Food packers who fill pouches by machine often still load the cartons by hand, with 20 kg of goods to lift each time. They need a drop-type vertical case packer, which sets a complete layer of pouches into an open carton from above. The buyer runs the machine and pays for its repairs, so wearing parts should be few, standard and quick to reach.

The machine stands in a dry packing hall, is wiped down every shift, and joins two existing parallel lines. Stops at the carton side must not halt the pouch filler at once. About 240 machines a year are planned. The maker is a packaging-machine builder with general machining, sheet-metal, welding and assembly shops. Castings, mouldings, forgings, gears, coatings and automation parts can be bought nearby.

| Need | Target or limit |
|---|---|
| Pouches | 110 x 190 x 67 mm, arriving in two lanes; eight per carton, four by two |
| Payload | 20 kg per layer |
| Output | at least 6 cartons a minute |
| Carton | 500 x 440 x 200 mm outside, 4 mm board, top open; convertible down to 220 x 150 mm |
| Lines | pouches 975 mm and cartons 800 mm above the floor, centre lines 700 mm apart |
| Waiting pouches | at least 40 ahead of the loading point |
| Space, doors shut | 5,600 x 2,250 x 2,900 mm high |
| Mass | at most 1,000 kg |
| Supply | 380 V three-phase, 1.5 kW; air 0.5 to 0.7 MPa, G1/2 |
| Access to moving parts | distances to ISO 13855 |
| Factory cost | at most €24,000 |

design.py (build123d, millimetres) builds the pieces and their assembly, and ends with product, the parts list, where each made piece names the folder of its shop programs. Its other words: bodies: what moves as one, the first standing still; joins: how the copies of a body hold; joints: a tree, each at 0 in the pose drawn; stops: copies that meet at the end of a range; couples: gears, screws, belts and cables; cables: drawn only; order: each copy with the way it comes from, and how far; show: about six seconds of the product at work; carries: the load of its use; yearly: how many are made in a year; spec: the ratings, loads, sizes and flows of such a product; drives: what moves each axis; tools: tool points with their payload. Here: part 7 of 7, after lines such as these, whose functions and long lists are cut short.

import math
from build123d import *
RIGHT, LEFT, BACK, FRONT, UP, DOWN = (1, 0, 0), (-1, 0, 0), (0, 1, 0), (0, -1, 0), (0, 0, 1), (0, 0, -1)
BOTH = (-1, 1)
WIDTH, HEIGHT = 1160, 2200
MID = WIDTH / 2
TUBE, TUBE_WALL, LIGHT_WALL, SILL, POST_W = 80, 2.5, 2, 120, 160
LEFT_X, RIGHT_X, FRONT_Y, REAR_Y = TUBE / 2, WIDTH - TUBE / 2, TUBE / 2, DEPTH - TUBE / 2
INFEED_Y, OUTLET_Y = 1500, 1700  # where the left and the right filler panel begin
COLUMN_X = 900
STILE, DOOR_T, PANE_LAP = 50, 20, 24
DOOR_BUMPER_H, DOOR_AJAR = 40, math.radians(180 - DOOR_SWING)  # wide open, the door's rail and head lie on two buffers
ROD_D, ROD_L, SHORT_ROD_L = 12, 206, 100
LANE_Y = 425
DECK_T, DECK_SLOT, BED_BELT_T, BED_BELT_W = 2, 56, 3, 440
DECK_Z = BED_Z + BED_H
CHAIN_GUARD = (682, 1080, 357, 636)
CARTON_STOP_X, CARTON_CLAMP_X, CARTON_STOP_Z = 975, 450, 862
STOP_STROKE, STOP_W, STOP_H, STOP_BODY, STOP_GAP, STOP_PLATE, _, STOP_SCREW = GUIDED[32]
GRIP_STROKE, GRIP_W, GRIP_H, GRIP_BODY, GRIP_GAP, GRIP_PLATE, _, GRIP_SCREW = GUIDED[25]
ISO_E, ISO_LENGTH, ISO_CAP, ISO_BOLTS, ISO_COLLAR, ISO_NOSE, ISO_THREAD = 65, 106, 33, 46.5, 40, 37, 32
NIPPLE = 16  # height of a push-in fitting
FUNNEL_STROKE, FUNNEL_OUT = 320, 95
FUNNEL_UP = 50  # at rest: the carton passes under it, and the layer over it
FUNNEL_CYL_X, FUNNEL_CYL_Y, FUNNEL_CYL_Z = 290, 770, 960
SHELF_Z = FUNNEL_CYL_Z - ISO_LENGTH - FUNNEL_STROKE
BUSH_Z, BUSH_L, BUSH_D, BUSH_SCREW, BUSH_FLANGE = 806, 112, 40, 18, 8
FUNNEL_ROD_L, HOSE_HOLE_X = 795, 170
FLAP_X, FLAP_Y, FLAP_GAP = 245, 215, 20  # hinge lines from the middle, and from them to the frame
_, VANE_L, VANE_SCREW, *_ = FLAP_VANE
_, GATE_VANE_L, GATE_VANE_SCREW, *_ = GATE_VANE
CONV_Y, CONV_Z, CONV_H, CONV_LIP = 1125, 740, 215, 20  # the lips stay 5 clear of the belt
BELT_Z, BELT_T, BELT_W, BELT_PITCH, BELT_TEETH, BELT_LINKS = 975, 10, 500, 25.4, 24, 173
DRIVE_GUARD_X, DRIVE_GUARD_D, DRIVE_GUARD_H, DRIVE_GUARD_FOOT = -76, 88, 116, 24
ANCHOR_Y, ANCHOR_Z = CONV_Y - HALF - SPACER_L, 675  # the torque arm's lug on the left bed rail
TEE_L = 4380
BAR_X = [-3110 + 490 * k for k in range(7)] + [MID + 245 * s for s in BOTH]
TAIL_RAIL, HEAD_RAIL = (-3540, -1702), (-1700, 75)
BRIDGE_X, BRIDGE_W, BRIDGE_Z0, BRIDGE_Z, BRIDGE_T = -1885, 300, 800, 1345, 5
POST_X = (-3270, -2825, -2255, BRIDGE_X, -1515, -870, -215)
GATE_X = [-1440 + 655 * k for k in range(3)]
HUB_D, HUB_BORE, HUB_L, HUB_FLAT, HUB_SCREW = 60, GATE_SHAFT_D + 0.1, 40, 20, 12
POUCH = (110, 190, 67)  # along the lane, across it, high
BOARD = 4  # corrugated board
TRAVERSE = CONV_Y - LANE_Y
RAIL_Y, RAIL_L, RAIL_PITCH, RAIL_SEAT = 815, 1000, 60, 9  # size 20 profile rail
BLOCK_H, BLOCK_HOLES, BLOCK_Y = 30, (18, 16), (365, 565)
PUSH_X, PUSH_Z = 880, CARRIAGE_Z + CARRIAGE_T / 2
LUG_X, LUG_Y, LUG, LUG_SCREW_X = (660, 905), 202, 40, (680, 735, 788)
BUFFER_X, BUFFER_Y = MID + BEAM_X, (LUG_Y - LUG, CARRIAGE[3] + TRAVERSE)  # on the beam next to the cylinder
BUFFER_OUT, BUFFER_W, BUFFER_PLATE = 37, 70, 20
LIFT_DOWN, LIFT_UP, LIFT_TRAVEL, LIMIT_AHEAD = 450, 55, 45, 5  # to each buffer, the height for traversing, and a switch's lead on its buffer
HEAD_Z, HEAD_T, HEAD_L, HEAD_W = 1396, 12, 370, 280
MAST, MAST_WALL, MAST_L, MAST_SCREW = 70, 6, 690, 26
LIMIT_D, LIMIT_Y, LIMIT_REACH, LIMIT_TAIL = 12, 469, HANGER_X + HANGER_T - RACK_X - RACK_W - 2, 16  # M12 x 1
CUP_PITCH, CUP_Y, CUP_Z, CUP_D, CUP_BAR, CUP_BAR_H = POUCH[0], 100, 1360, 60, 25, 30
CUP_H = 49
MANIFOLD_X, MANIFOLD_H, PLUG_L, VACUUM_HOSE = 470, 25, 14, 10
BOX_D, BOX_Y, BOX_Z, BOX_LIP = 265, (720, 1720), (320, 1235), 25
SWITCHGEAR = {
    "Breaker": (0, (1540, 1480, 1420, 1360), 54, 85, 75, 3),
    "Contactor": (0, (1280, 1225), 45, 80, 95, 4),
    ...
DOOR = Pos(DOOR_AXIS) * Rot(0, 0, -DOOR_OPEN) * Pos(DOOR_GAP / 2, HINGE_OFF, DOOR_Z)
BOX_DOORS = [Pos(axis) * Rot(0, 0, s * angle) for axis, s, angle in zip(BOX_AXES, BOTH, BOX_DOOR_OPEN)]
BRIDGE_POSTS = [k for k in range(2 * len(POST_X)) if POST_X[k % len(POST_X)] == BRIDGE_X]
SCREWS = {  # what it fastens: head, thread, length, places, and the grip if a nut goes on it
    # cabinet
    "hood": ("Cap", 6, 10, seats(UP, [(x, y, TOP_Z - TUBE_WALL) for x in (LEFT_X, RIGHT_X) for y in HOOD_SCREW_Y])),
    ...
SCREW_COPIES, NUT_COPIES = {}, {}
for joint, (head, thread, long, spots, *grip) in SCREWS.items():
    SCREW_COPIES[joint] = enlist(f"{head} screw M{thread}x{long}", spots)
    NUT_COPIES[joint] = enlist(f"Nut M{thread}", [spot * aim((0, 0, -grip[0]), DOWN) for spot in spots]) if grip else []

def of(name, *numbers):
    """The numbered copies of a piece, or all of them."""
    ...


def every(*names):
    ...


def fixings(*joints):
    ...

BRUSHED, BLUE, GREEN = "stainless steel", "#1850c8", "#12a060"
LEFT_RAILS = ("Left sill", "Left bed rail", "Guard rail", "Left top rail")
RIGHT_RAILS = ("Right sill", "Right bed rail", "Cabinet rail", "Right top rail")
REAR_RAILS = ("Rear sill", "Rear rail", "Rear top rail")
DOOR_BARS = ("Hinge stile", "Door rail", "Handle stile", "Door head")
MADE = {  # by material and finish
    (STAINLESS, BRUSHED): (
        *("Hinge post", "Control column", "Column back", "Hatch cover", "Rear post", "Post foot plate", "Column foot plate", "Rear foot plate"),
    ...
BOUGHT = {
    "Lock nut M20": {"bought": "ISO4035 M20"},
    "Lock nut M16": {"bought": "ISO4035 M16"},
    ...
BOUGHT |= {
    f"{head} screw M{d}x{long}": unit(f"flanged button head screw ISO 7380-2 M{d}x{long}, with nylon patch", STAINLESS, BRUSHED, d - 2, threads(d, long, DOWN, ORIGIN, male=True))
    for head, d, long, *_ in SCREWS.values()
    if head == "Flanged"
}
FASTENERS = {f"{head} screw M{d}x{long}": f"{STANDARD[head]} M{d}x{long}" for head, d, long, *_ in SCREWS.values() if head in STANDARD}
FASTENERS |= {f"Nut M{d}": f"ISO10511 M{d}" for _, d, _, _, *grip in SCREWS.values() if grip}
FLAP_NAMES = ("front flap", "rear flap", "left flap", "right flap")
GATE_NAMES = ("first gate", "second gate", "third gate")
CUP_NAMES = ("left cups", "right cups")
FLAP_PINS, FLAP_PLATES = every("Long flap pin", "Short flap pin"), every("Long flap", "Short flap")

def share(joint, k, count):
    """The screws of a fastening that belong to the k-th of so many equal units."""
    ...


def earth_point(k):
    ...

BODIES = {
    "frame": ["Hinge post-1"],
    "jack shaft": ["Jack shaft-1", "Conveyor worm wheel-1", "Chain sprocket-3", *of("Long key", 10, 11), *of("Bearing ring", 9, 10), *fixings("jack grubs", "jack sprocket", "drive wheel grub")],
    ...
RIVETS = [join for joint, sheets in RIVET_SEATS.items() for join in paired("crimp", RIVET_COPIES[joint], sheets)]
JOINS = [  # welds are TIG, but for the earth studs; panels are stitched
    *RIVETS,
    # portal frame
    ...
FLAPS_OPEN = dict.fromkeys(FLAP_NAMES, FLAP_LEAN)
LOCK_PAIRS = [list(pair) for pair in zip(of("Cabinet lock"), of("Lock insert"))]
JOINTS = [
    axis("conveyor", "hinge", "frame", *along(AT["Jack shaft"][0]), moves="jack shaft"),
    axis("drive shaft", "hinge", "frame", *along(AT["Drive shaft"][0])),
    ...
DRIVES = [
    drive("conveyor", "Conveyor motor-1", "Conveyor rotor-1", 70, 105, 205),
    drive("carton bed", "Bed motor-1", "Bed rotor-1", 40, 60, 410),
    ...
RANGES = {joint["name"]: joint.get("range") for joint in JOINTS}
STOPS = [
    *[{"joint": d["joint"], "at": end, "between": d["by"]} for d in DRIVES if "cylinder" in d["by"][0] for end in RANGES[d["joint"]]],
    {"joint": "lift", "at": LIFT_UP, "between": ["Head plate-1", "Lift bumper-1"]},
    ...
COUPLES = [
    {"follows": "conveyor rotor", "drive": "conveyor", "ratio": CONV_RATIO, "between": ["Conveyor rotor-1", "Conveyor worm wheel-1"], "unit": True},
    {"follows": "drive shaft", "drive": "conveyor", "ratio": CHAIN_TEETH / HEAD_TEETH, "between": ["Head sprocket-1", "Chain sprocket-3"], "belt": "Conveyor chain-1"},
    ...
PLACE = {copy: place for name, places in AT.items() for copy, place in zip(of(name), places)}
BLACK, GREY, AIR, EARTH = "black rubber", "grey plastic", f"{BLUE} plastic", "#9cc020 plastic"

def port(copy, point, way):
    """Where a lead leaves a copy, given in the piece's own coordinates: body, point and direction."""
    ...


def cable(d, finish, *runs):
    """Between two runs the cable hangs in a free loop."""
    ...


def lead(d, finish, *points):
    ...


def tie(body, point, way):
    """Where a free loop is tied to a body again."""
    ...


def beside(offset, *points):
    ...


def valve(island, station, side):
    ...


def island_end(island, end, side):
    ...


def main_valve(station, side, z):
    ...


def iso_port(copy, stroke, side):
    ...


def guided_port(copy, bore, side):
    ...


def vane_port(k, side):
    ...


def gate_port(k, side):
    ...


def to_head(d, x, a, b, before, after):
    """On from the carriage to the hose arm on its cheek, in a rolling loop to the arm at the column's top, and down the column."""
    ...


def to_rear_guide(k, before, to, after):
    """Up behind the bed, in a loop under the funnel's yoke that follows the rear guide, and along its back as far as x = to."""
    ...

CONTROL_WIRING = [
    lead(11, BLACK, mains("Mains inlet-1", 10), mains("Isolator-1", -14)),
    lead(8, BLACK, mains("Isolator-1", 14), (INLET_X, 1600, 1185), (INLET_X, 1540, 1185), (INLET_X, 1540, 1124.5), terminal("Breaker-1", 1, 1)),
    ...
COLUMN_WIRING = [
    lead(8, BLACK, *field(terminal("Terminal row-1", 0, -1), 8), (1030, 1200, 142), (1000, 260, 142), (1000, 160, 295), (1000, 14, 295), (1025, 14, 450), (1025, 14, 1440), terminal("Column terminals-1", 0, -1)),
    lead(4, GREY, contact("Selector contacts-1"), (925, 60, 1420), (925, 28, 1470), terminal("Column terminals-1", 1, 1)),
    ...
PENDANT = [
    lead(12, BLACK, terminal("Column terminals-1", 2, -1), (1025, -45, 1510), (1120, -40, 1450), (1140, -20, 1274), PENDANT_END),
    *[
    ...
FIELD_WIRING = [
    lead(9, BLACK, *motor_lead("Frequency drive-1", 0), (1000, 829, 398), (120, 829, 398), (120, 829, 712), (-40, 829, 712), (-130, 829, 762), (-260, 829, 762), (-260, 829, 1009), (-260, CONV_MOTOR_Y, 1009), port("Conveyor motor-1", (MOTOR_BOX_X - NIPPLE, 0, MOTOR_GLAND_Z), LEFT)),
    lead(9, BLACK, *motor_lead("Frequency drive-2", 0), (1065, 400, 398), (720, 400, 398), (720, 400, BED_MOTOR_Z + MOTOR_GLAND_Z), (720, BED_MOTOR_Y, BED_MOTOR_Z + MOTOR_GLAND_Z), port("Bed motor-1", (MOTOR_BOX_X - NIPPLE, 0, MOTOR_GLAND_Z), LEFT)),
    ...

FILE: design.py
AIR_LINES = [
    lead(12, AIR, port("Air service unit-1", (90 + NIPPLE, 0, 38), RIGHT), (895, 1950, 286), (895, 1760, 286), (800, 1600, 144), (380, 900, 144), (380, 780, 340), (380, 674, 340), island_end("Main valve island", -1, 1)),
    lead(14, AIR, island_end("Main valve island", -1, -1), (150, 646, 400), (150, 836, 480), (150, 836, 700), (20, 842, 785), (-1800, 842, 785), (-2052, 826, 785), (-2052, 826, 1230), (-2160, 827, 1240), island_end("Brake valve", -1, -1)),
    lead(10, AIR, island_end("Main valve island", -1, -1), (214, 646, 345), (135, 1505, 345), (135, 1505, 1060), (135, 1387, 1060), (214, 1387, 1060), island_end("Gate valve island", -1, -1)),
    lead(8, AIR, island_end("Main valve island", 1, -1), (760, 646, 340), (760, 570, 340), (640, 600, 210), port("Ejector-1", (95 + NIPPLE, -48, 20), RIGHT)),
    cable(VACUUM_HOSE, BLACK, *to_head(VACUUM_HOSE, 533, 0, 0, (port("Ejector-1", (-45, -48, 40 + NIPPLE), UP), (340, 470, 200), (620, 400, 146), (1000, 560, 146), (1058, 826, 146)), [(MANIFOLD_X, LANE_Y, 1478), port("Vacuum manifold-1", (0, 0, MANIFOLD_H + NIPPLE - PLUG_L), UP)])),
    lead(VACUUM_HOSE, AIR, port("Vacuum manifold-1", (18, 0, 16), RIGHT), (521, 500, 1424), (741, 500, 1424), port("Vacuum manifold-2", (18, 0, 16), RIGHT)),
]
for number, fitting in enumerate(of("Push in fitting")):
    manifold, top = of("Vacuum manifold")[number // 4], port(fitting, (0, 0, 30), UP)
    near = (PLACE[manifold].inverse() * PLACE[fitting]).position
    outlet = port(manifold, (math.copysign(7, near.X), math.copysign(40, near.Y), 14), (0, math.copysign(1, near.Y), 0))
    rise = outlet[1] + outlet[2] * 20 + Vector(UP) * 40
    above = (top[1].X, top[1].Y, rise.Z)
    AIR_LINES.append(lead(6, AIR, outlet, rise, (rise.X, top[1].Y, rise.Z), above, top) if top[0] == "head" else cable(6, AIR, (outlet, rise), (tie(top[0], above, DOWN), top)))
FUNNEL_TUBES = {1: [(HOSE_HOLE_X, 0, 475), (HOSE_HOLE_X, 0, SHELF_Z + ISO_CAP / 2)], -1: [(HOSE_HOLE_X, 12, 465), (HOSE_HOLE_X, 12, 600), (215, 0, 700)]}
for s in BOTH:  # the two tubes of each valve
    AIR_LINES += [
        lead(8, AIR, *main_valve(6, s, 475 + 5 * s), (960, 660 + 14 * s, 475 + 5 * s), (1044, 826 + 5 * s, 480), (1044, 826 + 5 * s, 1975 + 5 * s), (PUSH_X, 1428 + 386.5 * s, 1975 + 5 * s), iso_port("Traverse cylinder-1", TRAVERSE, s)),
        *[
            lead(8, AIR, *main_valve(2, s, 470 + 5 * s), *[(MID + k * x, FUNNEL_CYL_Y + y, z) for x, y, z in FUNNEL_TUBES[s]], iso_port(copy, FUNNEL_STROKE, s))
            for k, copy in zip(BOTH, of("Funnel cylinder"))
        ],
        cable(
            4,
            AIR,
            (*main_valve(0, s, 450), *beside(Vector(0, 4, 0) * s, (270, 832, 450), (270, 832, 960), (300, 832, 960), (300, 832, 930))),
            (tie("funnel", (560, 832 + 4 * s, 865), UP), (560, 832 + 4 * s, 1130), (MID - FLAP_X + s * VANE_SCREW, 815 + 4 * s, 1130), vane_port(3, s)),
        ),
        lead(4, AIR, vane_port(3, s), (340 + 20 * s, 740, 1170 + 3 * s), (240, 700, 1170 + 3 * s), (240, 300, 1170 + 3 * s), vane_port(1, s)),
        lead(4, AIR, vane_port(3, s), (340 + 20 * s, 806, 1140 + 3 * s), (820 + 20 * s, 806, 1140 + 3 * s), vane_port(4, s)),
        lead(4, AIR, vane_port(4, s), (820 + 20 * s, 740, 1170 + 3 * s), (920, 720, 1170 + 3 * s), vane_port(2, s)),
        cable(4, AIR, *to_head(4, 534 - 2 * s, 4 * s, 9, (*main_valve(5, s, 450), (1058 + 4 * s, 835, 440)), [(534 - 2 * s, 390, 1495), (470 + 14.5 * s, 349, 1480), guided_port("Grip cylinder-1", 25, s)])),
        lead(4, AIR, guided_port("Grip cylinder-1", 25, s), *[(x, y, 1375 + 3 * s) for x, y in ((470 + 14.5 * s, 344), (MID, 344), (MID, 506), (690 - 14.5 * s, 506))], guided_port("Grip cylinder-2", 25, s)),
        *[
            cable(4, AIR, *to_rear_guide(2 * k + (s > 0), main_valve(4 - k, s, 455), x + 86, [(x + 86, 733 + 32 * s, CARTON_STOP_Z), guided_port(f"Stop cylinder-{k + 1}", 32, s)]))
            for k, x in enumerate((CARTON_STOP_X, CARTON_CLAMP_X))
        ],
        lead(6, AIR, valve("Brake valve", 0, s), (-2060 + 20 * s, 725 + 5 * s, 1450), (-2075 + 10 * s, 880, 1450), (-2060, 1220, 1250 + 30 * s), guided_port("Brake cylinder-1", 40, s)),
        lead(6, AIR, valve("Gate valve island", 0, s), (200 - 14 * s, 1293, 1150 + 4 * s), (230, 1396, 1150 + 4 * s), (936 + 32 * s, 1396, 1150 + 4 * s), (936 + 32 * s, 1380, 1010), guided_port("Stop cylinder-3", 32, s)),
        *[
            lead(4, AIR, valve("Gate valve island", k + 1, s), *beside(Vector(5, 0, -5) * (2 * k + (s > 0)), (112, 1298, 1270), (112, 1460, 1270), (112, 1460, 1135), (-70, 1460, 1135)), *detour, (x + s * GATE_VANE_SCREW, 1519, 1145), gate_port(k + 1, s))
            for k, x in enumerate(GATE_X)
            for detour in [beside(Vector(0, 0, -5) * (2 * k + (s > 0)), (-120, 1460, 960), (-120, 1460, 800), (-200, 1414, 800), (x + 70, 1414, 800), (x + s * GATE_VANE_SCREW, 1425, 880)) if k < 2 else []]
        ],
    ]


# ---- Order of assembly. Each helper gives a list of steps.
def put(copies, way=None, travel=30):
    return [{"put": list(copies), "from": list(way), "travel": travel} if way else {"put": list(copies)}]


def one_by_one(copies, way, travel=30):
    return [step for copy in copies for step in put([copy], way, travel)]


def axially(copies, travel, sign=1):
    """Each copy comes along its own z axis; those that come the same way share a step."""
    ways = {}
    for copy in copies:
        ways.setdefault(tuple(round(sign * c, 6) for c in PLACE[copy].z_axis.direction), []).append(copy)
    return [step for way, alike in ways.items() for step in put(alike, way, travel)]


def screw(*joints, part=(0, 1), clear=2):
    """The screws of these fastenings, or those of one of several units, then their nuts."""
    steps = []
    for joint in joints:
        _, _, length, _, *grip = SCREWS[joint]
        steps += axially(share(joint, *part), length + clear) + axially(NUT_COPIES[joint], length - sum(grip) + clear)
    return steps


def rivet_nuts(*sheets):
    """Sets the rivet nuts of these copies."""
    return axially([nut for nut, sheet, _ in RIVETS if sheet in sheets], 15)


def reached(copies, travel, onward):
    """Fasteners in a corner, one at a time: along their axis, then by the moves that `onward` gives for their position."""
    return [{"put": [copy], "path": [list(PLACE[copy].z_axis.direction * travel), *map(list, onward(PLACE[copy].position))]} for copy in copies]


def under_the_bed(p):
    return [(MID - p.X, 0, 0), (0, -p.Y - TUBE, 0)]


def between_the_sides(p):
    return [(0, (CONV_Y - p.Y) / 2, 0), (0, 0, -200)]


def bearing_bolts(joint, out):
    """Each nut is held behind the side plate, beside the belt, and its screw is driven into it."""
    return reached(NUT_COPIES[joint], 2, lambda p: [(0, 0, -45), (out * 250, 0, 0)]) + axially(SCREW_COPIES[joint], 32)


def group(name, moves, *steps):
    """Built aside, then brought in; the moves lead from its place outward."""
    return [{"group": name, "steps": sum(steps, [])}, {"put": [f"@{name}"], "path": [list(move) for move in moves]}]


def earthed(k):
    return [step for copy in earth_point(k) for step in axially([copy], 30)]


def lined(k):
    return one_by_one([f"Door dog-{k}", f"Door seal-{k}"], -BOX_DOORS[k - 1].x_axis.direction, 40)


def bearing_unit(k, travel):
    return put([f"Bearing housing-{k}", f"Bearing ring-{k}"], BACK if k % 2 == 0 else FRONT, travel)


def gearmotor(owner):
    return [f"{owner} {part}-1" for part in ("gearbox", "motor", "rotor", "worm wheel")]


def guided_unit(name, k):
    return [f"{name} cylinder-{k}", f"{name} slide-{k}"]


def feet(where, nut):
    return sum(
        (group(f"{where} foot {k}", [(0, 0, -90)], put([f"{where} foot-{k}", f"{where} foot stud-{k}"]), put([copy], UP, 100)) for k, copy in enumerate(of(nut), 1)), []
    )


def roller(name, k):
    return put(of(name)) + put(of("Roller disc", 2 * k - 1, 2 * k), BACK, 560) + put(of("Roller tube", k), BACK, 560)


def sprocket_shaft(name, keys, sprockets, joint):
    return group(name, [(0, 200, 0)], put(of(name)), axially(of("Long key", *keys), 10), put(of("Belt sprocket", *sprockets), BACK, 520), screw(joint))


def gate(k):
    own, pair = (k - 1, len(GATE_X)), (2 * k - 1, 2 * k)
    return group(
        f"gate {k}",
        [(0, 0, 200)],
        put(of("Gate upright", k)),
        put(of("Gate bush", pair[0]), BACK),
        put(of("Gate shaft", k), BACK),
        put(of("Gate hub", pair[0]), BACK, 450),
        group(f"gate tie {k}", [(0, 600, 0)], put(of("Gate tie", k)), put(of("Divider hanger", k), DOWN), rivet_nuts(f"Divider hanger-{k}"), screw("divider hangers", part=own)),
        put(of("Gate hub", pair[1]), BACK, 230),
        axially(of("Spring pin", *pair), HUB_D, -1),
        axially(of("Gate paddle", *pair), 30),
        screw("paddles", part=own),
        group(f"gate upright {k}", [(0, 50, 0)], put(of("Gate drive upright", k)), put(of("Gate bush", pair[1]), FRONT)),
        put([f"Gate actuator-{k}", f"Gate vane hub-{k}"], BACK),
        put(of("Eye bracket", 2 * k, 2 * k + 1), UP),
        screw("gate ties", "gate actuators", "gate shafts", "gate eyes", part=own),
        put(of("Photo eye", 2 * k, 2 * k + 1), UP),
    )


def stick(name, k):
    """The k-th stick of a light curtain, with its two screws and nuts."""
    return axially(of(name, k), 30) + axially(SCREW_COPIES[name][2 * k - 2 : 2 * k], 18) + reached(NUT_COPIES[name][2 * k - 2 : 2 * k], 10, lambda p: [(0, 40, 0)])


def fitted_jamb(name, moves, *sticks):
    return group(name.lower(), moves, put(of(name)), *sticks)


def funnel_flap(k):
    way = PLACE[FLAP_PINS[k]].z_axis.direction
    return (
        put([FLAP_PINS[k]], -way, 560)
        + put([f"Vane actuator-{k + 1}", f"Vane hub-{k + 1}"], way)
        + screw("flap actuators", "flap pins", part=(k, 4))
        + put([FLAP_PLATES[k]], -PLACE[FLAP_PLATES[k]].y_axis.direction)
        + screw("flaps", part=(k, 4))
    )


FRAME_ORDER = [
    put(every("Post foot plate", "Column foot plate", "Rear foot plate")),
    put(every("Hinge post", "Control column", "Rear post"), UP),
    put(of("Column back"), BACK),
    put(every(*LEFT_RAILS), LEFT, 100),
    group("right sill", [(100, 0, 0)], put(of("Right sill")), earthed(4)),
    put(every(*RIGHT_RAILS[1:]), RIGHT, 100),
    put(every("Front rail", "Front band"), FRONT, 100),
    put(every(*REAR_RAILS), BACK, 100),
    put(of("Floor panel"), DOWN),
    put(of("Cross member"), LEFT, WIDTH),
    put(of("Saddle"), UP, 1300),
    put(of("Top beam"), UP, 100),
    put(every("Cylinder tie", "Rail pad", "Buffer foot"), UP, 100),
    put(of("Buffer plate"), UP),
    *[axially([copy], TUBE + 5) for copy in of("Bolt sleeve")],
    put(every("Left low panel", "Anchor lug"), LEFT, TUBE),
    put(every("Left filler panel", "Right low panel", "Right filler panel", "Right top panel"), RIGHT),
    put(of("Rear panel"), BACK),
    put(of("Left pin leaf", 1, 2), FRONT),
    put(of("Cable riser"), LEFT),
    put(of("Loop hanger"), DOWN),
    rivet_nuts(*every(*LEFT_RAILS, *RIGHT_RAILS, *REAR_RAILS, "Hinge post", "Front rail", "Front band", "Rear post", "Column back", "Cross member")),
    feet("Cabinet", "Lock nut M20"),
]
BED_ORDER = [
    group(
        "carton bed",
        [(0, 0, 285), (-1400, 0, 0)],
        put(of("Bed front side")),
        rivet_nuts("Bed front side-1"),
        put(of("Take up block", 3), FRONT),
        put(of("Cross bar")[len(BAR_X) :], BACK, 70),
        screw("bed bars"),
        group("bed roller", [(0, 120, 0)], roller("Roller shaft", 1), bearing_unit(5, 90), bearing_unit(6, 50)),
        group("bed idler", [(0, 120, 0)], roller("Idler shaft", 2)),
        group("bed rear side", [(0, 120, 0)], put(of("Bed rear side")), rivet_nuts("Bed rear side-1"), put(of("Take up block", 4), BACK)),
        put(of("Funnel bracket"), BACK),
        put(of("Ball bush", 2), BACK, 80),
        screw("ball bush", part=(1, 2), clear=BUSH_L),
        put(of("Ball bush", 1), UP, BUSH_L),
        screw("ball bush", part=(0, 2)),
        bearing_unit(7, 50),
        bearing_unit(8, 50),
        bearing_bolts("idler bearings", -1),
        screw("funnel bracket", "roller bearings", "roller grubs", "idler grubs", "bed jacks"),
        put(of("Bed deck"), UP),
        screw("deck"),
        [{"put": of("Carton belt"), "in_place": "threaded"}],
        group(
            "bed drive",
            [(0, -200, 0)],
            put(gearmotor("Bed")),
            group("motor shaft", [(0, -130, 0)], put(of("Motor shaft")), axially(of("Key", 2, 3), 10)),
            screw("bed wheel grub"),
            put(of("Spacer"), FRONT, 100),
            put(of("Motor plate"), FRONT, 50),
            screw("bed motor"),
            put(of("Standoff"), FRONT),
        ),
        screw("motor plate"),
        axially(of("Key", 1), 10),
        put(of("Chain sprocket", 1, 2), FRONT, 50),
        screw("motor sprocket", "roller sprocket"),
        [{"put": of("Chain"), "in_place": "opened"}],
    ),
    axially(SCREW_COPIES["bed"], 280),
    reached(NUT_COPIES["bed"], 170, under_the_bed),
    *[put([f"Funnel cylinder-{k}", f"Funnel piston-{k}"], UP, 300) for k in (1, 2)],
    reached(fixings("funnel cylinders"), 140, under_the_bed),
    [{"put": every("Main valve island"), "path": [[0, 0, 5], [-100, 0, 0], [0, -750, 0]]}, {"put": every("Ejector"), "path": [[0, -60, 0], [0, 0, 150], [0, -700, 0]]}],
    screw("Main valve island", "ejector"),
    fitted_jamb("Entry jamb", [(160, 0, 0), (0, -300, 0)], stick("Carton light curtain", 1)),
    reached(SCREW_COPIES["Entry jamb"], 130, lambda p: [(0, -p.Y - TUBE, 0)]),
    fitted_jamb("Exit jamb", [(100, 0, 0)], stick("Carton light curtain", 3)),
    screw("Exit jamb"),
    put(of("Guide post", 15, 16), FRONT),
    *[screw("bed posts", part=(k, 4), clear=25) for k in (0, 1)],
]
STAND_ORDER = [
    put(of("Leg tie")),
    put(of("Leg", 1, 3, 5), FRONT),
    put(of("Leg", 2, 4, 6), BACK),
    put(of("Leg head"), UP, 110),
    put(every("Long brace", "End brace", "Tail tie"), UP, 60),
    put(of("Shelf tie"), BACK),
    put(every("Rear tail brace", "Rear middle brace"), UP),
    put(of("Rack leg"), BACK, 60),
    put(every("Rear end brace", "Rack arm"), BACK, 60),
    put(of("End plate", 1, 2), RIGHT),
    put(of("End plate", 3, 4), FRONT),
    put(of("Bearer"), UP),
    put(of("Gusset"), BACK),
    put(every("Rack shelf", "Rack post", "Tray post"), UP),
    put(every("Rack rail", "Tray rail"), UP),
    put(of("Rack tie"), UP, 40),
    put(of("Rack back"), BACK),
    axially(every("Tube plug", "Leg insert"), 40),
    feet("Conveyor", "Lock nut M16"),
]
CONVEYOR_POSTS = [(of("Guide post")[k * len(POST_X) :], out) for k, out in enumerate((FRONT, BACK))]

CONVEYOR_ORDER = [
    group(
        "conveyor",
        [(-1200, 0, 0)],
        put(of("Splice plate", 1)),
        put(every("Front tail side", "Front drive side"), FRONT, 70),
        rivet_nuts("Front tail side-1", "Front drive side-1"),
        put(of("Take up block", 1), FRONT),
        put([*of("Cross bar")[: len(BAR_X)], *of("Return bar")], BACK, 70),
        screw("splice", "cross bars", "return bars", part=(0, 2)),
        sprocket_shaft("Drive shaft", (1, 2, 3, 4), (1, 2, 3, 4), "drive sprockets"),
        sprocket_shaft("Tail shaft", (6, 7, 8, 9), (5, 6, 7, 8), "tail sprockets"),
        put(of("Jack shaft"), BACK, 200),
        put(of("Strip carrier"), UP),
        screw("carriers"),
        put(of("Wear strip"), LEFT, TEE_L),
        screw("wear strips"),
        group(
            "conveyor rear side",
            [(0, 120, 0)],
            put(of("Splice plate", 2)),
            put(every("Rear tail side", "Rear drive side"), BACK, 70),
            rivet_nuts("Rear tail side-1", "Rear drive side-1"),
            put(of("Take up block", 2), BACK),
            screw("splice", part=(1, 2)),
        ),
        screw("cross bars", "return bars", part=(1, 2)),
        *[bearing_unit(k, 200) for k in (1, 2, 3, 4, 9, 10)],
        reached(NUT_COPIES["jack bearings"], 2, between_the_sides),
        axially(SCREW_COPIES["jack bearings"], 32),
        bearing_bolts("drive bearings", 1),
        bearing_bolts("tail bearings", -1),
        screw("jack grubs", "drive grubs", "tail grubs", "tail jacks"),
        *[put([post for post, x in zip(row, POST_X) if x != BRIDGE_X], out) for row, out in CONVEYOR_POSTS],
        screw("posts", clear=25),
        group("stand", [(0, 0, -200)], *STAND_ORDER),
        reached(SCREW_COPIES["leg heads"], 130, lambda p: [(0, p.Y - CONV_Y, 0)]),
        reached(NUT_COPIES["leg heads"], 14, between_the_sides),
        screw("rack arms"),
        [{"put": of("Product belt"), "in_place": "threaded"}],  # fed in as an open length, and closed with a hinge rod
        put(of("Tail cover"), LEFT, 140),
        axially(of("Stop box"), 30),
        axially(of("Stop button", 3, 4), 30),
        axially(of("Long key", 5, 10, 11), 10),
        put(["Chain sprocket-3", "Head sprocket-1"], BACK, 50),
        screw("tail cover", "stop boxes", "jack sprocket", "head sprocket"),
        [{"put": of("Conveyor chain"), "in_place": "opened"}],
        group("conveyor drive", [(0, -130, 0)], put(gearmotor("Conveyor")), put(of("Torque arm"), BACK), screw("torque arm")),
        screw("drive wheel grub"),
    ),
    reached(SCREW_COPIES["saddles"], 30, lambda p: [(0, INFEED_Y - p.Y, 0), (0, 0, 400)]),
    axially(NUT_COPIES["saddles"], 14),
    screw("anchor"),
    fitted_jamb("Middle jamb", [(110, 0, 0), (0, 0, 400)], stick("Carton light curtain", 2), stick("Lane light curtain", 1)),
    fitted_jamb("Rear jamb", [(10, 0, 0), (0, 100, 0)], stick("Lane light curtain", 2)),
    screw("Middle jamb", "Rear jamb"),
    [{"put": of("Drive guard"), "path": [[-20, 0, 0], [0, DRIVE_GUARD_D, 0], [-70, 0, 0], [0, 0, 300]]}],
    screw("drive guard"),
    *[screw("braces", part=(k, 4)) for k in range(4)],
    # the carton guides
    one_by_one(of("Guide post", 17, 18), BACK),
    *[screw("bed posts", part=(k, 4), clear=25) for k in (2, 3)],
    put(of("Guide rod", 1, 2), BACK, ROD_L),
    put(of("Guide rod", 3, 4), FRONT, ROD_L),
    [{"put": [end], "aside": {rod: [0, -100, 0]}, "path": [[0, -70, 0], [-40, 0, 0], [0, 0, 200]]} for end, rod in zip(SCREW_COPIES["rear rod ends"], of("Guide rod", 3, 4))],
    put(of("Front carton guide"), BACK),
    group(
        "rear guide",
        [(0, -200, 0)],
        put(of("Rear carton guide")),
        *[
            group(f"carton stop {k + 1}", [(0, 0, -100)], put(guided_unit("Stop", k + 1)), put(of("Stop bracket", k + 1), UP), screw("carton stops", part=(k, 2)))
            for k in range(2)
        ],
        put(every("Stop finger", "Clamp pad"), FRONT),
        one_by_one(["Eye bracket-1", "Photo eye-1"], BACK),
        screw("carton eye", "stop brackets", "stop finger", "clamp pad"),
    ),
    screw("front guide", "rear guide", "front rod ends"),
    group(
        "pick station",
        [(0, 0, 80), (WIDTH, 0, 0)],
        put(of("Stop table")),
        put(of("Guide shelf"), DOWN),
        one_by_one(every("Lane guide", "Lead in guide"), UP),
        put(guided_unit("Stop", 3), UP),
        put(of("Wide pad", 2), UP),
        screw("end stop", "end pad"),
    ),
    group("station plate", [(0, 20, 0), (0, 0, 260), (0, 600, 0)], put(of("Station plate")), rivet_nuts("Station plate-1"), put(of("Gate valve island"), FRONT), screw("Gate valve island"), put(of("Photo eye", 10, 11), BACK)),
    reached(of("Eye bracket", 8, 9) + SCREW_COPIES["station eyes"], 18, lambda p: [(0, 0, 120)]),
    put(of("Photo eye", 8, 9), FRONT),
    screw("front shelf", "station plate"),
    # gates, bridge and guides
    *[gate(k) for k in (1, 2, 3)],
    put(of("Lane divider"), FRONT),
    screw("uprights", "divider"),
    put(of("Bridge side", 1), FRONT),
    put(of("Bridge side", 2), BACK),
    screw("bridge"),
    group(
        "line brake",
        [(0, 0, 300)],
        put(of("Bridge top")),
        put(of("Brake hanger"), DOWN),
        put(guided_unit("Brake", 1), LEFT),
        put(of("Wide pad", 1), DOWN),
        put(of("Brake lining"), DOWN),
        put(["Sensor box-2", *of("Photo eye", 12, 13)], UP),
        screw("brake hanger", "line brake", "brake pad", "bridge box"),
    ),
    put(of("Valve plate"), FRONT),
    rivet_nuts("Valve plate-1"),
    put(of("Brake valve"), FRONT),
    screw("bridge top", "valve plate", "Brake valve"),
    *[
        put(of("Guide post", BRIDGE_POSTS[k] + 1), out)
        + one_by_one(of("Short guide rod")[k * len(POST_X) : (k + 1) * len(POST_X)], -Vector(out), SHORT_ROD_L + 2)
        + put(of("Tail guide back", k + 1) + of("Head guide back", k + 1), -Vector(out))
        for k, out in enumerate((FRONT, BACK))
    ],
    screw("bridge posts", "guides", clear=25),
    put(of("Head guide strip"), LEFT, HEAD_RAIL[1] - TAIL_RAIL[0]),
    put(of("Tail guide strip"), LEFT, TAIL_RAIL[1] - TAIL_RAIL[0]),
    reached(SCREW_COPIES["guide strips"], 22, lambda p: [(0, 0, 80)]),
    reached(of("Star knob"), 20, lambda p: [(0, 40 if p.Y > CONV_Y else -40, 0)]),
]
HEAD_ORDER = [
    put(of("Funnel rod"), UP, 1400),
    group(
        "funnel",
        [(0, 0, 40), (-30, 0, 0), (0, -900, 0)],
        put(of("Funnel rear bar")),
        put(of("Funnel side bar"), FRONT),
        put(of("Funnel front bar"), FRONT),
        put(of("Funnel arm"), BACK),
        put(of("Funnel yoke"), DOWN),
        one_by_one(every("Long rim", "Short rim"), UP),
        axially(of("Pin bush"), 10, -1),
        *[funnel_flap(k) for k in range(4)],
    ),
    put(of("Rod aligner"), UP),
    screw("funnel rod", "aligners"),
    put(of("Rod nut", 1, 2), UP),
    put(of("Traverse rail"), UP),
    screw("traverse rails"),
    *[[{"put": of("Rail block", k, k + 2), "path": [[0, RAIL_Y - RAIL_L / 2 - 42 - BLOCK_Y[k - 1], 0], [0, 0, 80]]}] for k in (2, 1)],
    group(
        "carriage",
        [(0, 0, 420)],
        put(of("Carriage plate")),
        put(of("Hanger plate"), DOWN),
        put(of("Rail block", 5, 6), LEFT),
        put(every("Carriage lug", "Lift stop"), FRONT),
        axially(of("Lift bumper"), 30),
        screw("hanger", "lift blocks", "lug", "lift stop", "lift bumpers"),
    ),
    screw("carriage"),
    group(
        "lift column",
        [(0, 0, 500)],
        put(of("Lift column")),
        put(of("Lift rail"), RIGHT),
        put(of("Lift rack"), BACK),
        put(of("Column cap"), UP),
        put(of("Hose arm", 1, 2), LEFT),
        axially(fixings("rack"), MAST + 20),
        axially(fixings("hose arms")[:4], 12),
        screw("lift rail", "column cap"),
    ),
    group(
        "lift drive",
        [(0, 200, 0), (0, 0, -150), (0, 1300, 0)],
        put(every("Planetary case", "Planetary output", "Planetary input")),
        put(of("Hanger cheek"), RIGHT, 50),
        screw("gearbox"),
        one_by_one(every("Pinion", "Pinion washer"), RIGHT),
        put(every("Servo motor", "Servo rotor"), LEFT),
        screw("pinion", "servo"),
        put(of("Hose arm", 3), LEFT),
        screw("hose arms", part=(2, 3)),
    ),
    put(of("Hanger back"), BACK, 100),
    axially(fixings("hanger back"), 100),
    put(of("Cable arm"), RIGHT),
    put(of("Limit switch"), RIGHT, LIMIT_REACH + 2),
    screw("cheek", "cable arm"),
    group(
        "head",
        [(0, 0, -40), (0, -700, 0)],
        put(of("Head plate")),
        *[put(guided_unit("Grip", k), DOWN) for k in (1, 2)],
        put(every("Fixed cup bar", "Sliding cup bar"), DOWN, 50),
        screw("grip cylinders", "fixed bars", "sliding bars"),
        put(every("Vacuum manifold", "Push in fitting"), UP),
        screw("manifolds"),
        put(of("Blanking plug"), UP),
        *[put(cup, DOWN) for cup in zip(of("Suction cup"), of("Cup fitting"))],
    ),
    axially(fixings("head plate"), 120),
    group(
        "traverse cylinder",
        [(0, 40, 0), (0, 0, 100)],
        put(every("Traverse cylinder", "Traverse piston")),
        put(of("Cylinder foot", 1), FRONT, TRAVERSE + 80),
        put(of("Cylinder foot", 2), BACK),
        screw("traverse cylinder"),
        one_by_one(["Rod nut-3", "Rod coupling-1", "Rod lock nut-1"], FRONT, 40),
    ),
    screw("cylinder feet"),
    axially(of("Shock absorber"), 50, -1),
]
COVER_ORDER = [
    screw("cabinet"),  # the shell hangs on these, the pillars clamp it, and the mounting plate hangs on the pillars
    group(
        "electrical cabinet",
        [(60, 0, 0)],
        put(of("Cabinet shell")),
        put(of("Cabinet end", 1), DOWN, 80),
        put(of("Cabinet end", 2), UP),
        put(of("Relief bridge"), RIGHT, BOX_D),
        put(of("Cabinet lip"), RIGHT),
        earthed(1),
        put(of("Left pin leaf", 3, 4), FRONT),
        put(of("Right pin leaf"), BACK),
        stick("Carton light curtain", 4),
    ),
    put(of("Pillar"), RIGHT, 40),
    group(
        "switchgear",
        [(20, 0, 0), (0, 0, -20), (BOX_D, 0, 0)],
        put(of("Mounting plate")),
        rivet_nuts("Mounting plate-1"),
        put(every("Top hat rail", "Frequency drive", "Servo drive", "Braking resistor"), RIGHT),
        screw("top hat rail", "drives"),
        put(every(*SWITCHGEAR), RIGHT),
    ),
    put(every("Mains inlet", "Isolator"), BACK, 50),
    put(of("Air service unit"), BACK),
    put(of("Pillar nut"), RIGHT),
    screw("mains", "service unit"),
    *[axially([copy], 20) for copy in every("Window grommet", "Column grommet", "Panel grommet")],
    put(of("Legend plate"), FRONT),
    put(["Selector switch-1", "Stop button-1", "Buzzer-1"], FRONT, 50),
    put(["Selector contacts-1", "Stop contacts-1", "Ring nut-1"], BACK, TUBE),
    group(
        "hatch",
        [(0, TUBE, 0)],
        put(of("Hatch cover")),
        put(["Short top hat rail-1", "Sensor box-1"], FRONT),
        screw("column rail", "column box"),
        put(of("Column terminals"), FRONT),
    ),
    put(of("Door switch"), FRONT, TUBE),
    put(of("Left guard"), LEFT),
    put(of("Rear guard"), BACK),
    put(of("Door bumper"), FRONT),
    screw("hatch", "door switch", "left guard", "rear guard"),
    screw("door bumpers", clear=DOOR_BUMPER_H),
    group(
        "hood",
        [(0, 0, 400)],
        put(of("Hood")),
        *[group(f"hood side {k}", [(100 * s, 0, 0)], put(of("Hood side", k)), put(of("Clinch nut", 2 * k - 1, 2 * k), UP)) for k, s in enumerate(BOTH, 1)],
        put(every("Tower base", "Green lens", "Amber lens", "Red lens"), UP),
        screw("tower"),
    ),
    reached(fixings("hood"), 180, lambda p: [(300 - p.X, 0, 0)]),
    group(
        "guard door",
        [(0, 0, 35), (0, -100, 0)],
        put(of("Hinge stile")),
        put(of("Door rail"), DOWN, 60),
        put(of("Door head"), UP, 60),
        put(of("Handle stile"), DOOR.x_axis.direction, 60),
        put(of("Left socket leaf", 1, 2), -DOOR.y_axis.direction),
        put(of("Door handle"), -DOOR.y_axis.direction),
        rivet_nuts(*every(*DOOR_BARS)),
        put(every("Door pane", "Strike"), DOOR.y_axis.direction),
        screw("pane", "handle", "strike", clear=DOOR_T),
    ),
    group("front cabinet door", [(0, 0, 35), (100, 0, 0)], put(of("Front cabinet door")), put(of("Left socket leaf", 3, 4), -BOX_DOORS[0].y_axis.direction), lined(1), earthed(2)),
    group(
        "rear cabinet door",
        [(0, 0, 35), (100, 0, 0)],
        put(of("Rear cabinet door")),
        put(of("Right socket leaf"), BOX_DOORS[1].y_axis.direction),
        put(of("Door lap"), BOX_DOORS[1].x_axis.direction),
        lined(2),
        axially(of("Lap seal"), 30),
        earthed(3),
        *[axially(copies, 40) for copies in (["Touchscreen-1", "Stop button-2"], *LOCK_PAIRS)],
        axially(["Stop contacts-2", *of("Ring nut", 2, 3)], 40, -1),
        axially(of("Lock tongue"), 10, -1),
        screw("screen", "lock"),
    ),
    [{"put": of("Chain guard"), "path": [[COLUMN_X - CHAIN_GUARD[1] - 10, 0, 0], [0, -300, 0]]}],
    screw("chain guard"),
    one_by_one(every("Open carton", "Spare carton"), UP),
]
ORDER = sum(FRAME_ORDER + BED_ORDER + CONVEYOR_ORDER + HEAD_ORDER + COVER_ORDER, [])

PICK = BELT_Z + POUCH[2] - (CUP_Z - CUP_H)  # the cups on a layer of pouches
DROP = DECK_Z + DECK_T + BED_BELT_T + BOARD + POUCH[2] - (CUP_Z - CUP_H)  # the layer on the carton's floor
POUCH_GRIP = 30  # the line brake's linings 5 into the pouches
GATES_OPEN, GATES_SHUT = [dict.fromkeys(GATE_NAMES, end) for end in RANGES[GATE_NAMES[0]]]
product = {
    "name": "Drop-type vertical case packer",
    "yearly": 240,
    "pieces": {
        **{name: {"folder": name.lower().replace(" ", "_"), "material": material, "finish": finish} for (material, finish), names in MADE.items() for name in names},
        **BOUGHT,
        **{name: {"bought": standard, "finish": BRUSHED} for name, standard in FASTENERS.items()},
    },
    "bodies": BODIES,
    "joins": JOINS,
    "joints": JOINTS,
    "stops": STOPS,
    "couples": COUPLES,
    "drives": DRIVES,
    "carries": [{"on": ["Bed deck-1"], "newtons": 400}, {"on": of("Strip carrier"), "newtons": 1700}],  # two full cartons; a full belt of pouches
    "tools": [{"on": "Head plate-1", "at": [MID, LANE_Y, CUP_Z - CUP_H], "payload_kg": 20}],
    # Supply rails
    #   380 V three-phase, 10 A, of which 7.5 A are used: Mains inlet > Isolator > Breaker-1.
    #   Earth: Mains inlet > the stud in the cabinet's wall > Terminal row > the studs on both doors and the frame. Each motor has an earth core.
    #   380 V switched, 10 A: Breaker-1 > Contactor-1 > Contactor-2 > Breaker-2 (frequency drives) and Breaker-3 (servo drive, 220 V).
    #     From the Isolator on, the links are 4 x 1.5 leads of 8, and on 220 V 3 x 1.5 leads of 7.
    #   24 V, 5 A, of which 4 A are used: Breaker-1 > Breaker-4 > Power supply > Controller, Terminal row and the Servo drive's control side.
    #   Air, 0.5 to 0.7 MPa, with a soft start: Air service unit > Main valve island > Ejector, Gate valve island and Brake valve.
    #     Traverse and funnel have the 5/3 valves: they stop where they are when the air is dumped, and start again against a full chamber.
    #     The funnel works between two reed switches, set for the carton's height.
    # Loads and inputs
    #   Conveyor and bed motors, 1.1 A, 1.7 A peak: Frequency drive-1 and -2, each by a 4 x 1.5 lead of 9.
    #   Servo motor, 2.8 A, 8.4 A peak, and its brake, 0.3 A: Servo drive by a 4 x 0.75 + 2 x 0.5 lead of 9; its encoder by a lead of 7.
    #   Braking resistor, which takes what the sinking head gives back, 3.9 A peak, and its cut-out: Servo drive, by a lead of 7.
    #   Valve coils: Controller outputs, by a multipole lead of 8 to each island and a lead of 5 to the Ejector; Brake valve by Sensor box-2.
    #   Each lane has eyes of its own, and the head picks only when all four at the station are made.
    #   Limit switches: Servo drive, by a lead of 4. The lift is homed on the one for the top, and the traverse starts only with the head up.
    #   Tower, Buzzer and Selector switch: Controller, by the Column terminals and their trunk of 8. Touchscreen: Controller, by a lead of 5.
    #   Four Stop buttons, both Door switches and the three light curtains: Safety relay, two channels each.
    #   It drops both contactors, the dump valve, the 5/3 valves and, by a lead of 4, the Servo drive's safe torque off; the servo's brake then closes.
    "cables": CONTROL_WIRING + COLUMN_WIRING + PENDANT + FIELD_WIRING + AIR_LINES,
    "order": ORDER,
    "show": [
        {"move": {"conveyor": 280, "traverse": TRAVERSE, "lift": LIFT_TRAVEL, "funnel": FUNNEL_UP, "carton stop": STOP_STROKE, "line brake": POUCH_GRIP, **GATES_OPEN}, "seconds": 1.4},
        {"move": {"conveyor": 460, "lift": PICK, "carton bed": 360}, "seconds": 0.9},
        {"move": {"lift": LIFT_TRAVEL, "end stop": -STOP_STROKE, "carton bed": 720, "line brake": 0, **GATES_SHUT}, "seconds": 0.9},
        {"move": {"traverse": 0, "carton clamp": 2, "funnel": -FUNNEL_OUT, "end stop": 0}, "seconds": 1.4},
        {"move": FLAPS_OPEN, "seconds": 0.2},
        {"move": {"lift": DROP, "conveyor": 720}, "seconds": 1.3},
        {"move": dict.fromkeys(CUP_NAMES, GRIP_STROKE), "seconds": 0.2},  # the layer passes the rim closed up, and is spread in the carton
        {"move": {"lift": LIFT_TRAVEL, "funnel": FUNNEL_UP, "conveyor": 980, **dict.fromkeys(CUP_NAMES, 0)}, "seconds": 1.3},
        {"move": {"carton stop": 0, "carton clamp": 0, **dict.fromkeys(FLAP_NAMES, 0)}, "seconds": 0.3},
    ],
    "spec": {
        "grams": 786000,
        "volts": 380,
        "watts": 1500,
        "flows": [{"of": "air", "bar": 0.6, "in": [MID - CUP_PITCH / 2, LANE_Y - CUP_Y, CUP_Z - CUP_H + 3], "out": [MID - CUP_PITCH / 2, LANE_Y - CUP_Y, HEAD_Z + 28], "bore": 4}],
        "loads": [
            {"on": "Buffer plate-1", "newtons": 2400, "way": list(FRONT), "at": [BUFFER_X, BUFFER_Y[0] - BUFFER_OUT, PUSH_Z]},  # the carriage lands at 0.7 MPa
            {"on": "Carriage lug-1", "newtons": 1375, "way": list(FRONT), "at": [PUSH_X, LUG_Y, PUSH_Z]},  # the traverse's thrust at 0.7 MPa
            {"on": "Anchor lug-1", "newtons": 520, "way": list(RIGHT), "at": [LEFT_X, ANCHOR_Y, ANCHOR_Z]},  # the conveyor's peak torque
            {"on": "Wide pad-1", "newtons": 200, "way": list(RIGHT)},  # a full queue on the running belt, if its rollers stick
        ],
        "mates": [["Air service unit-1", "G1/2"]],
    },
}
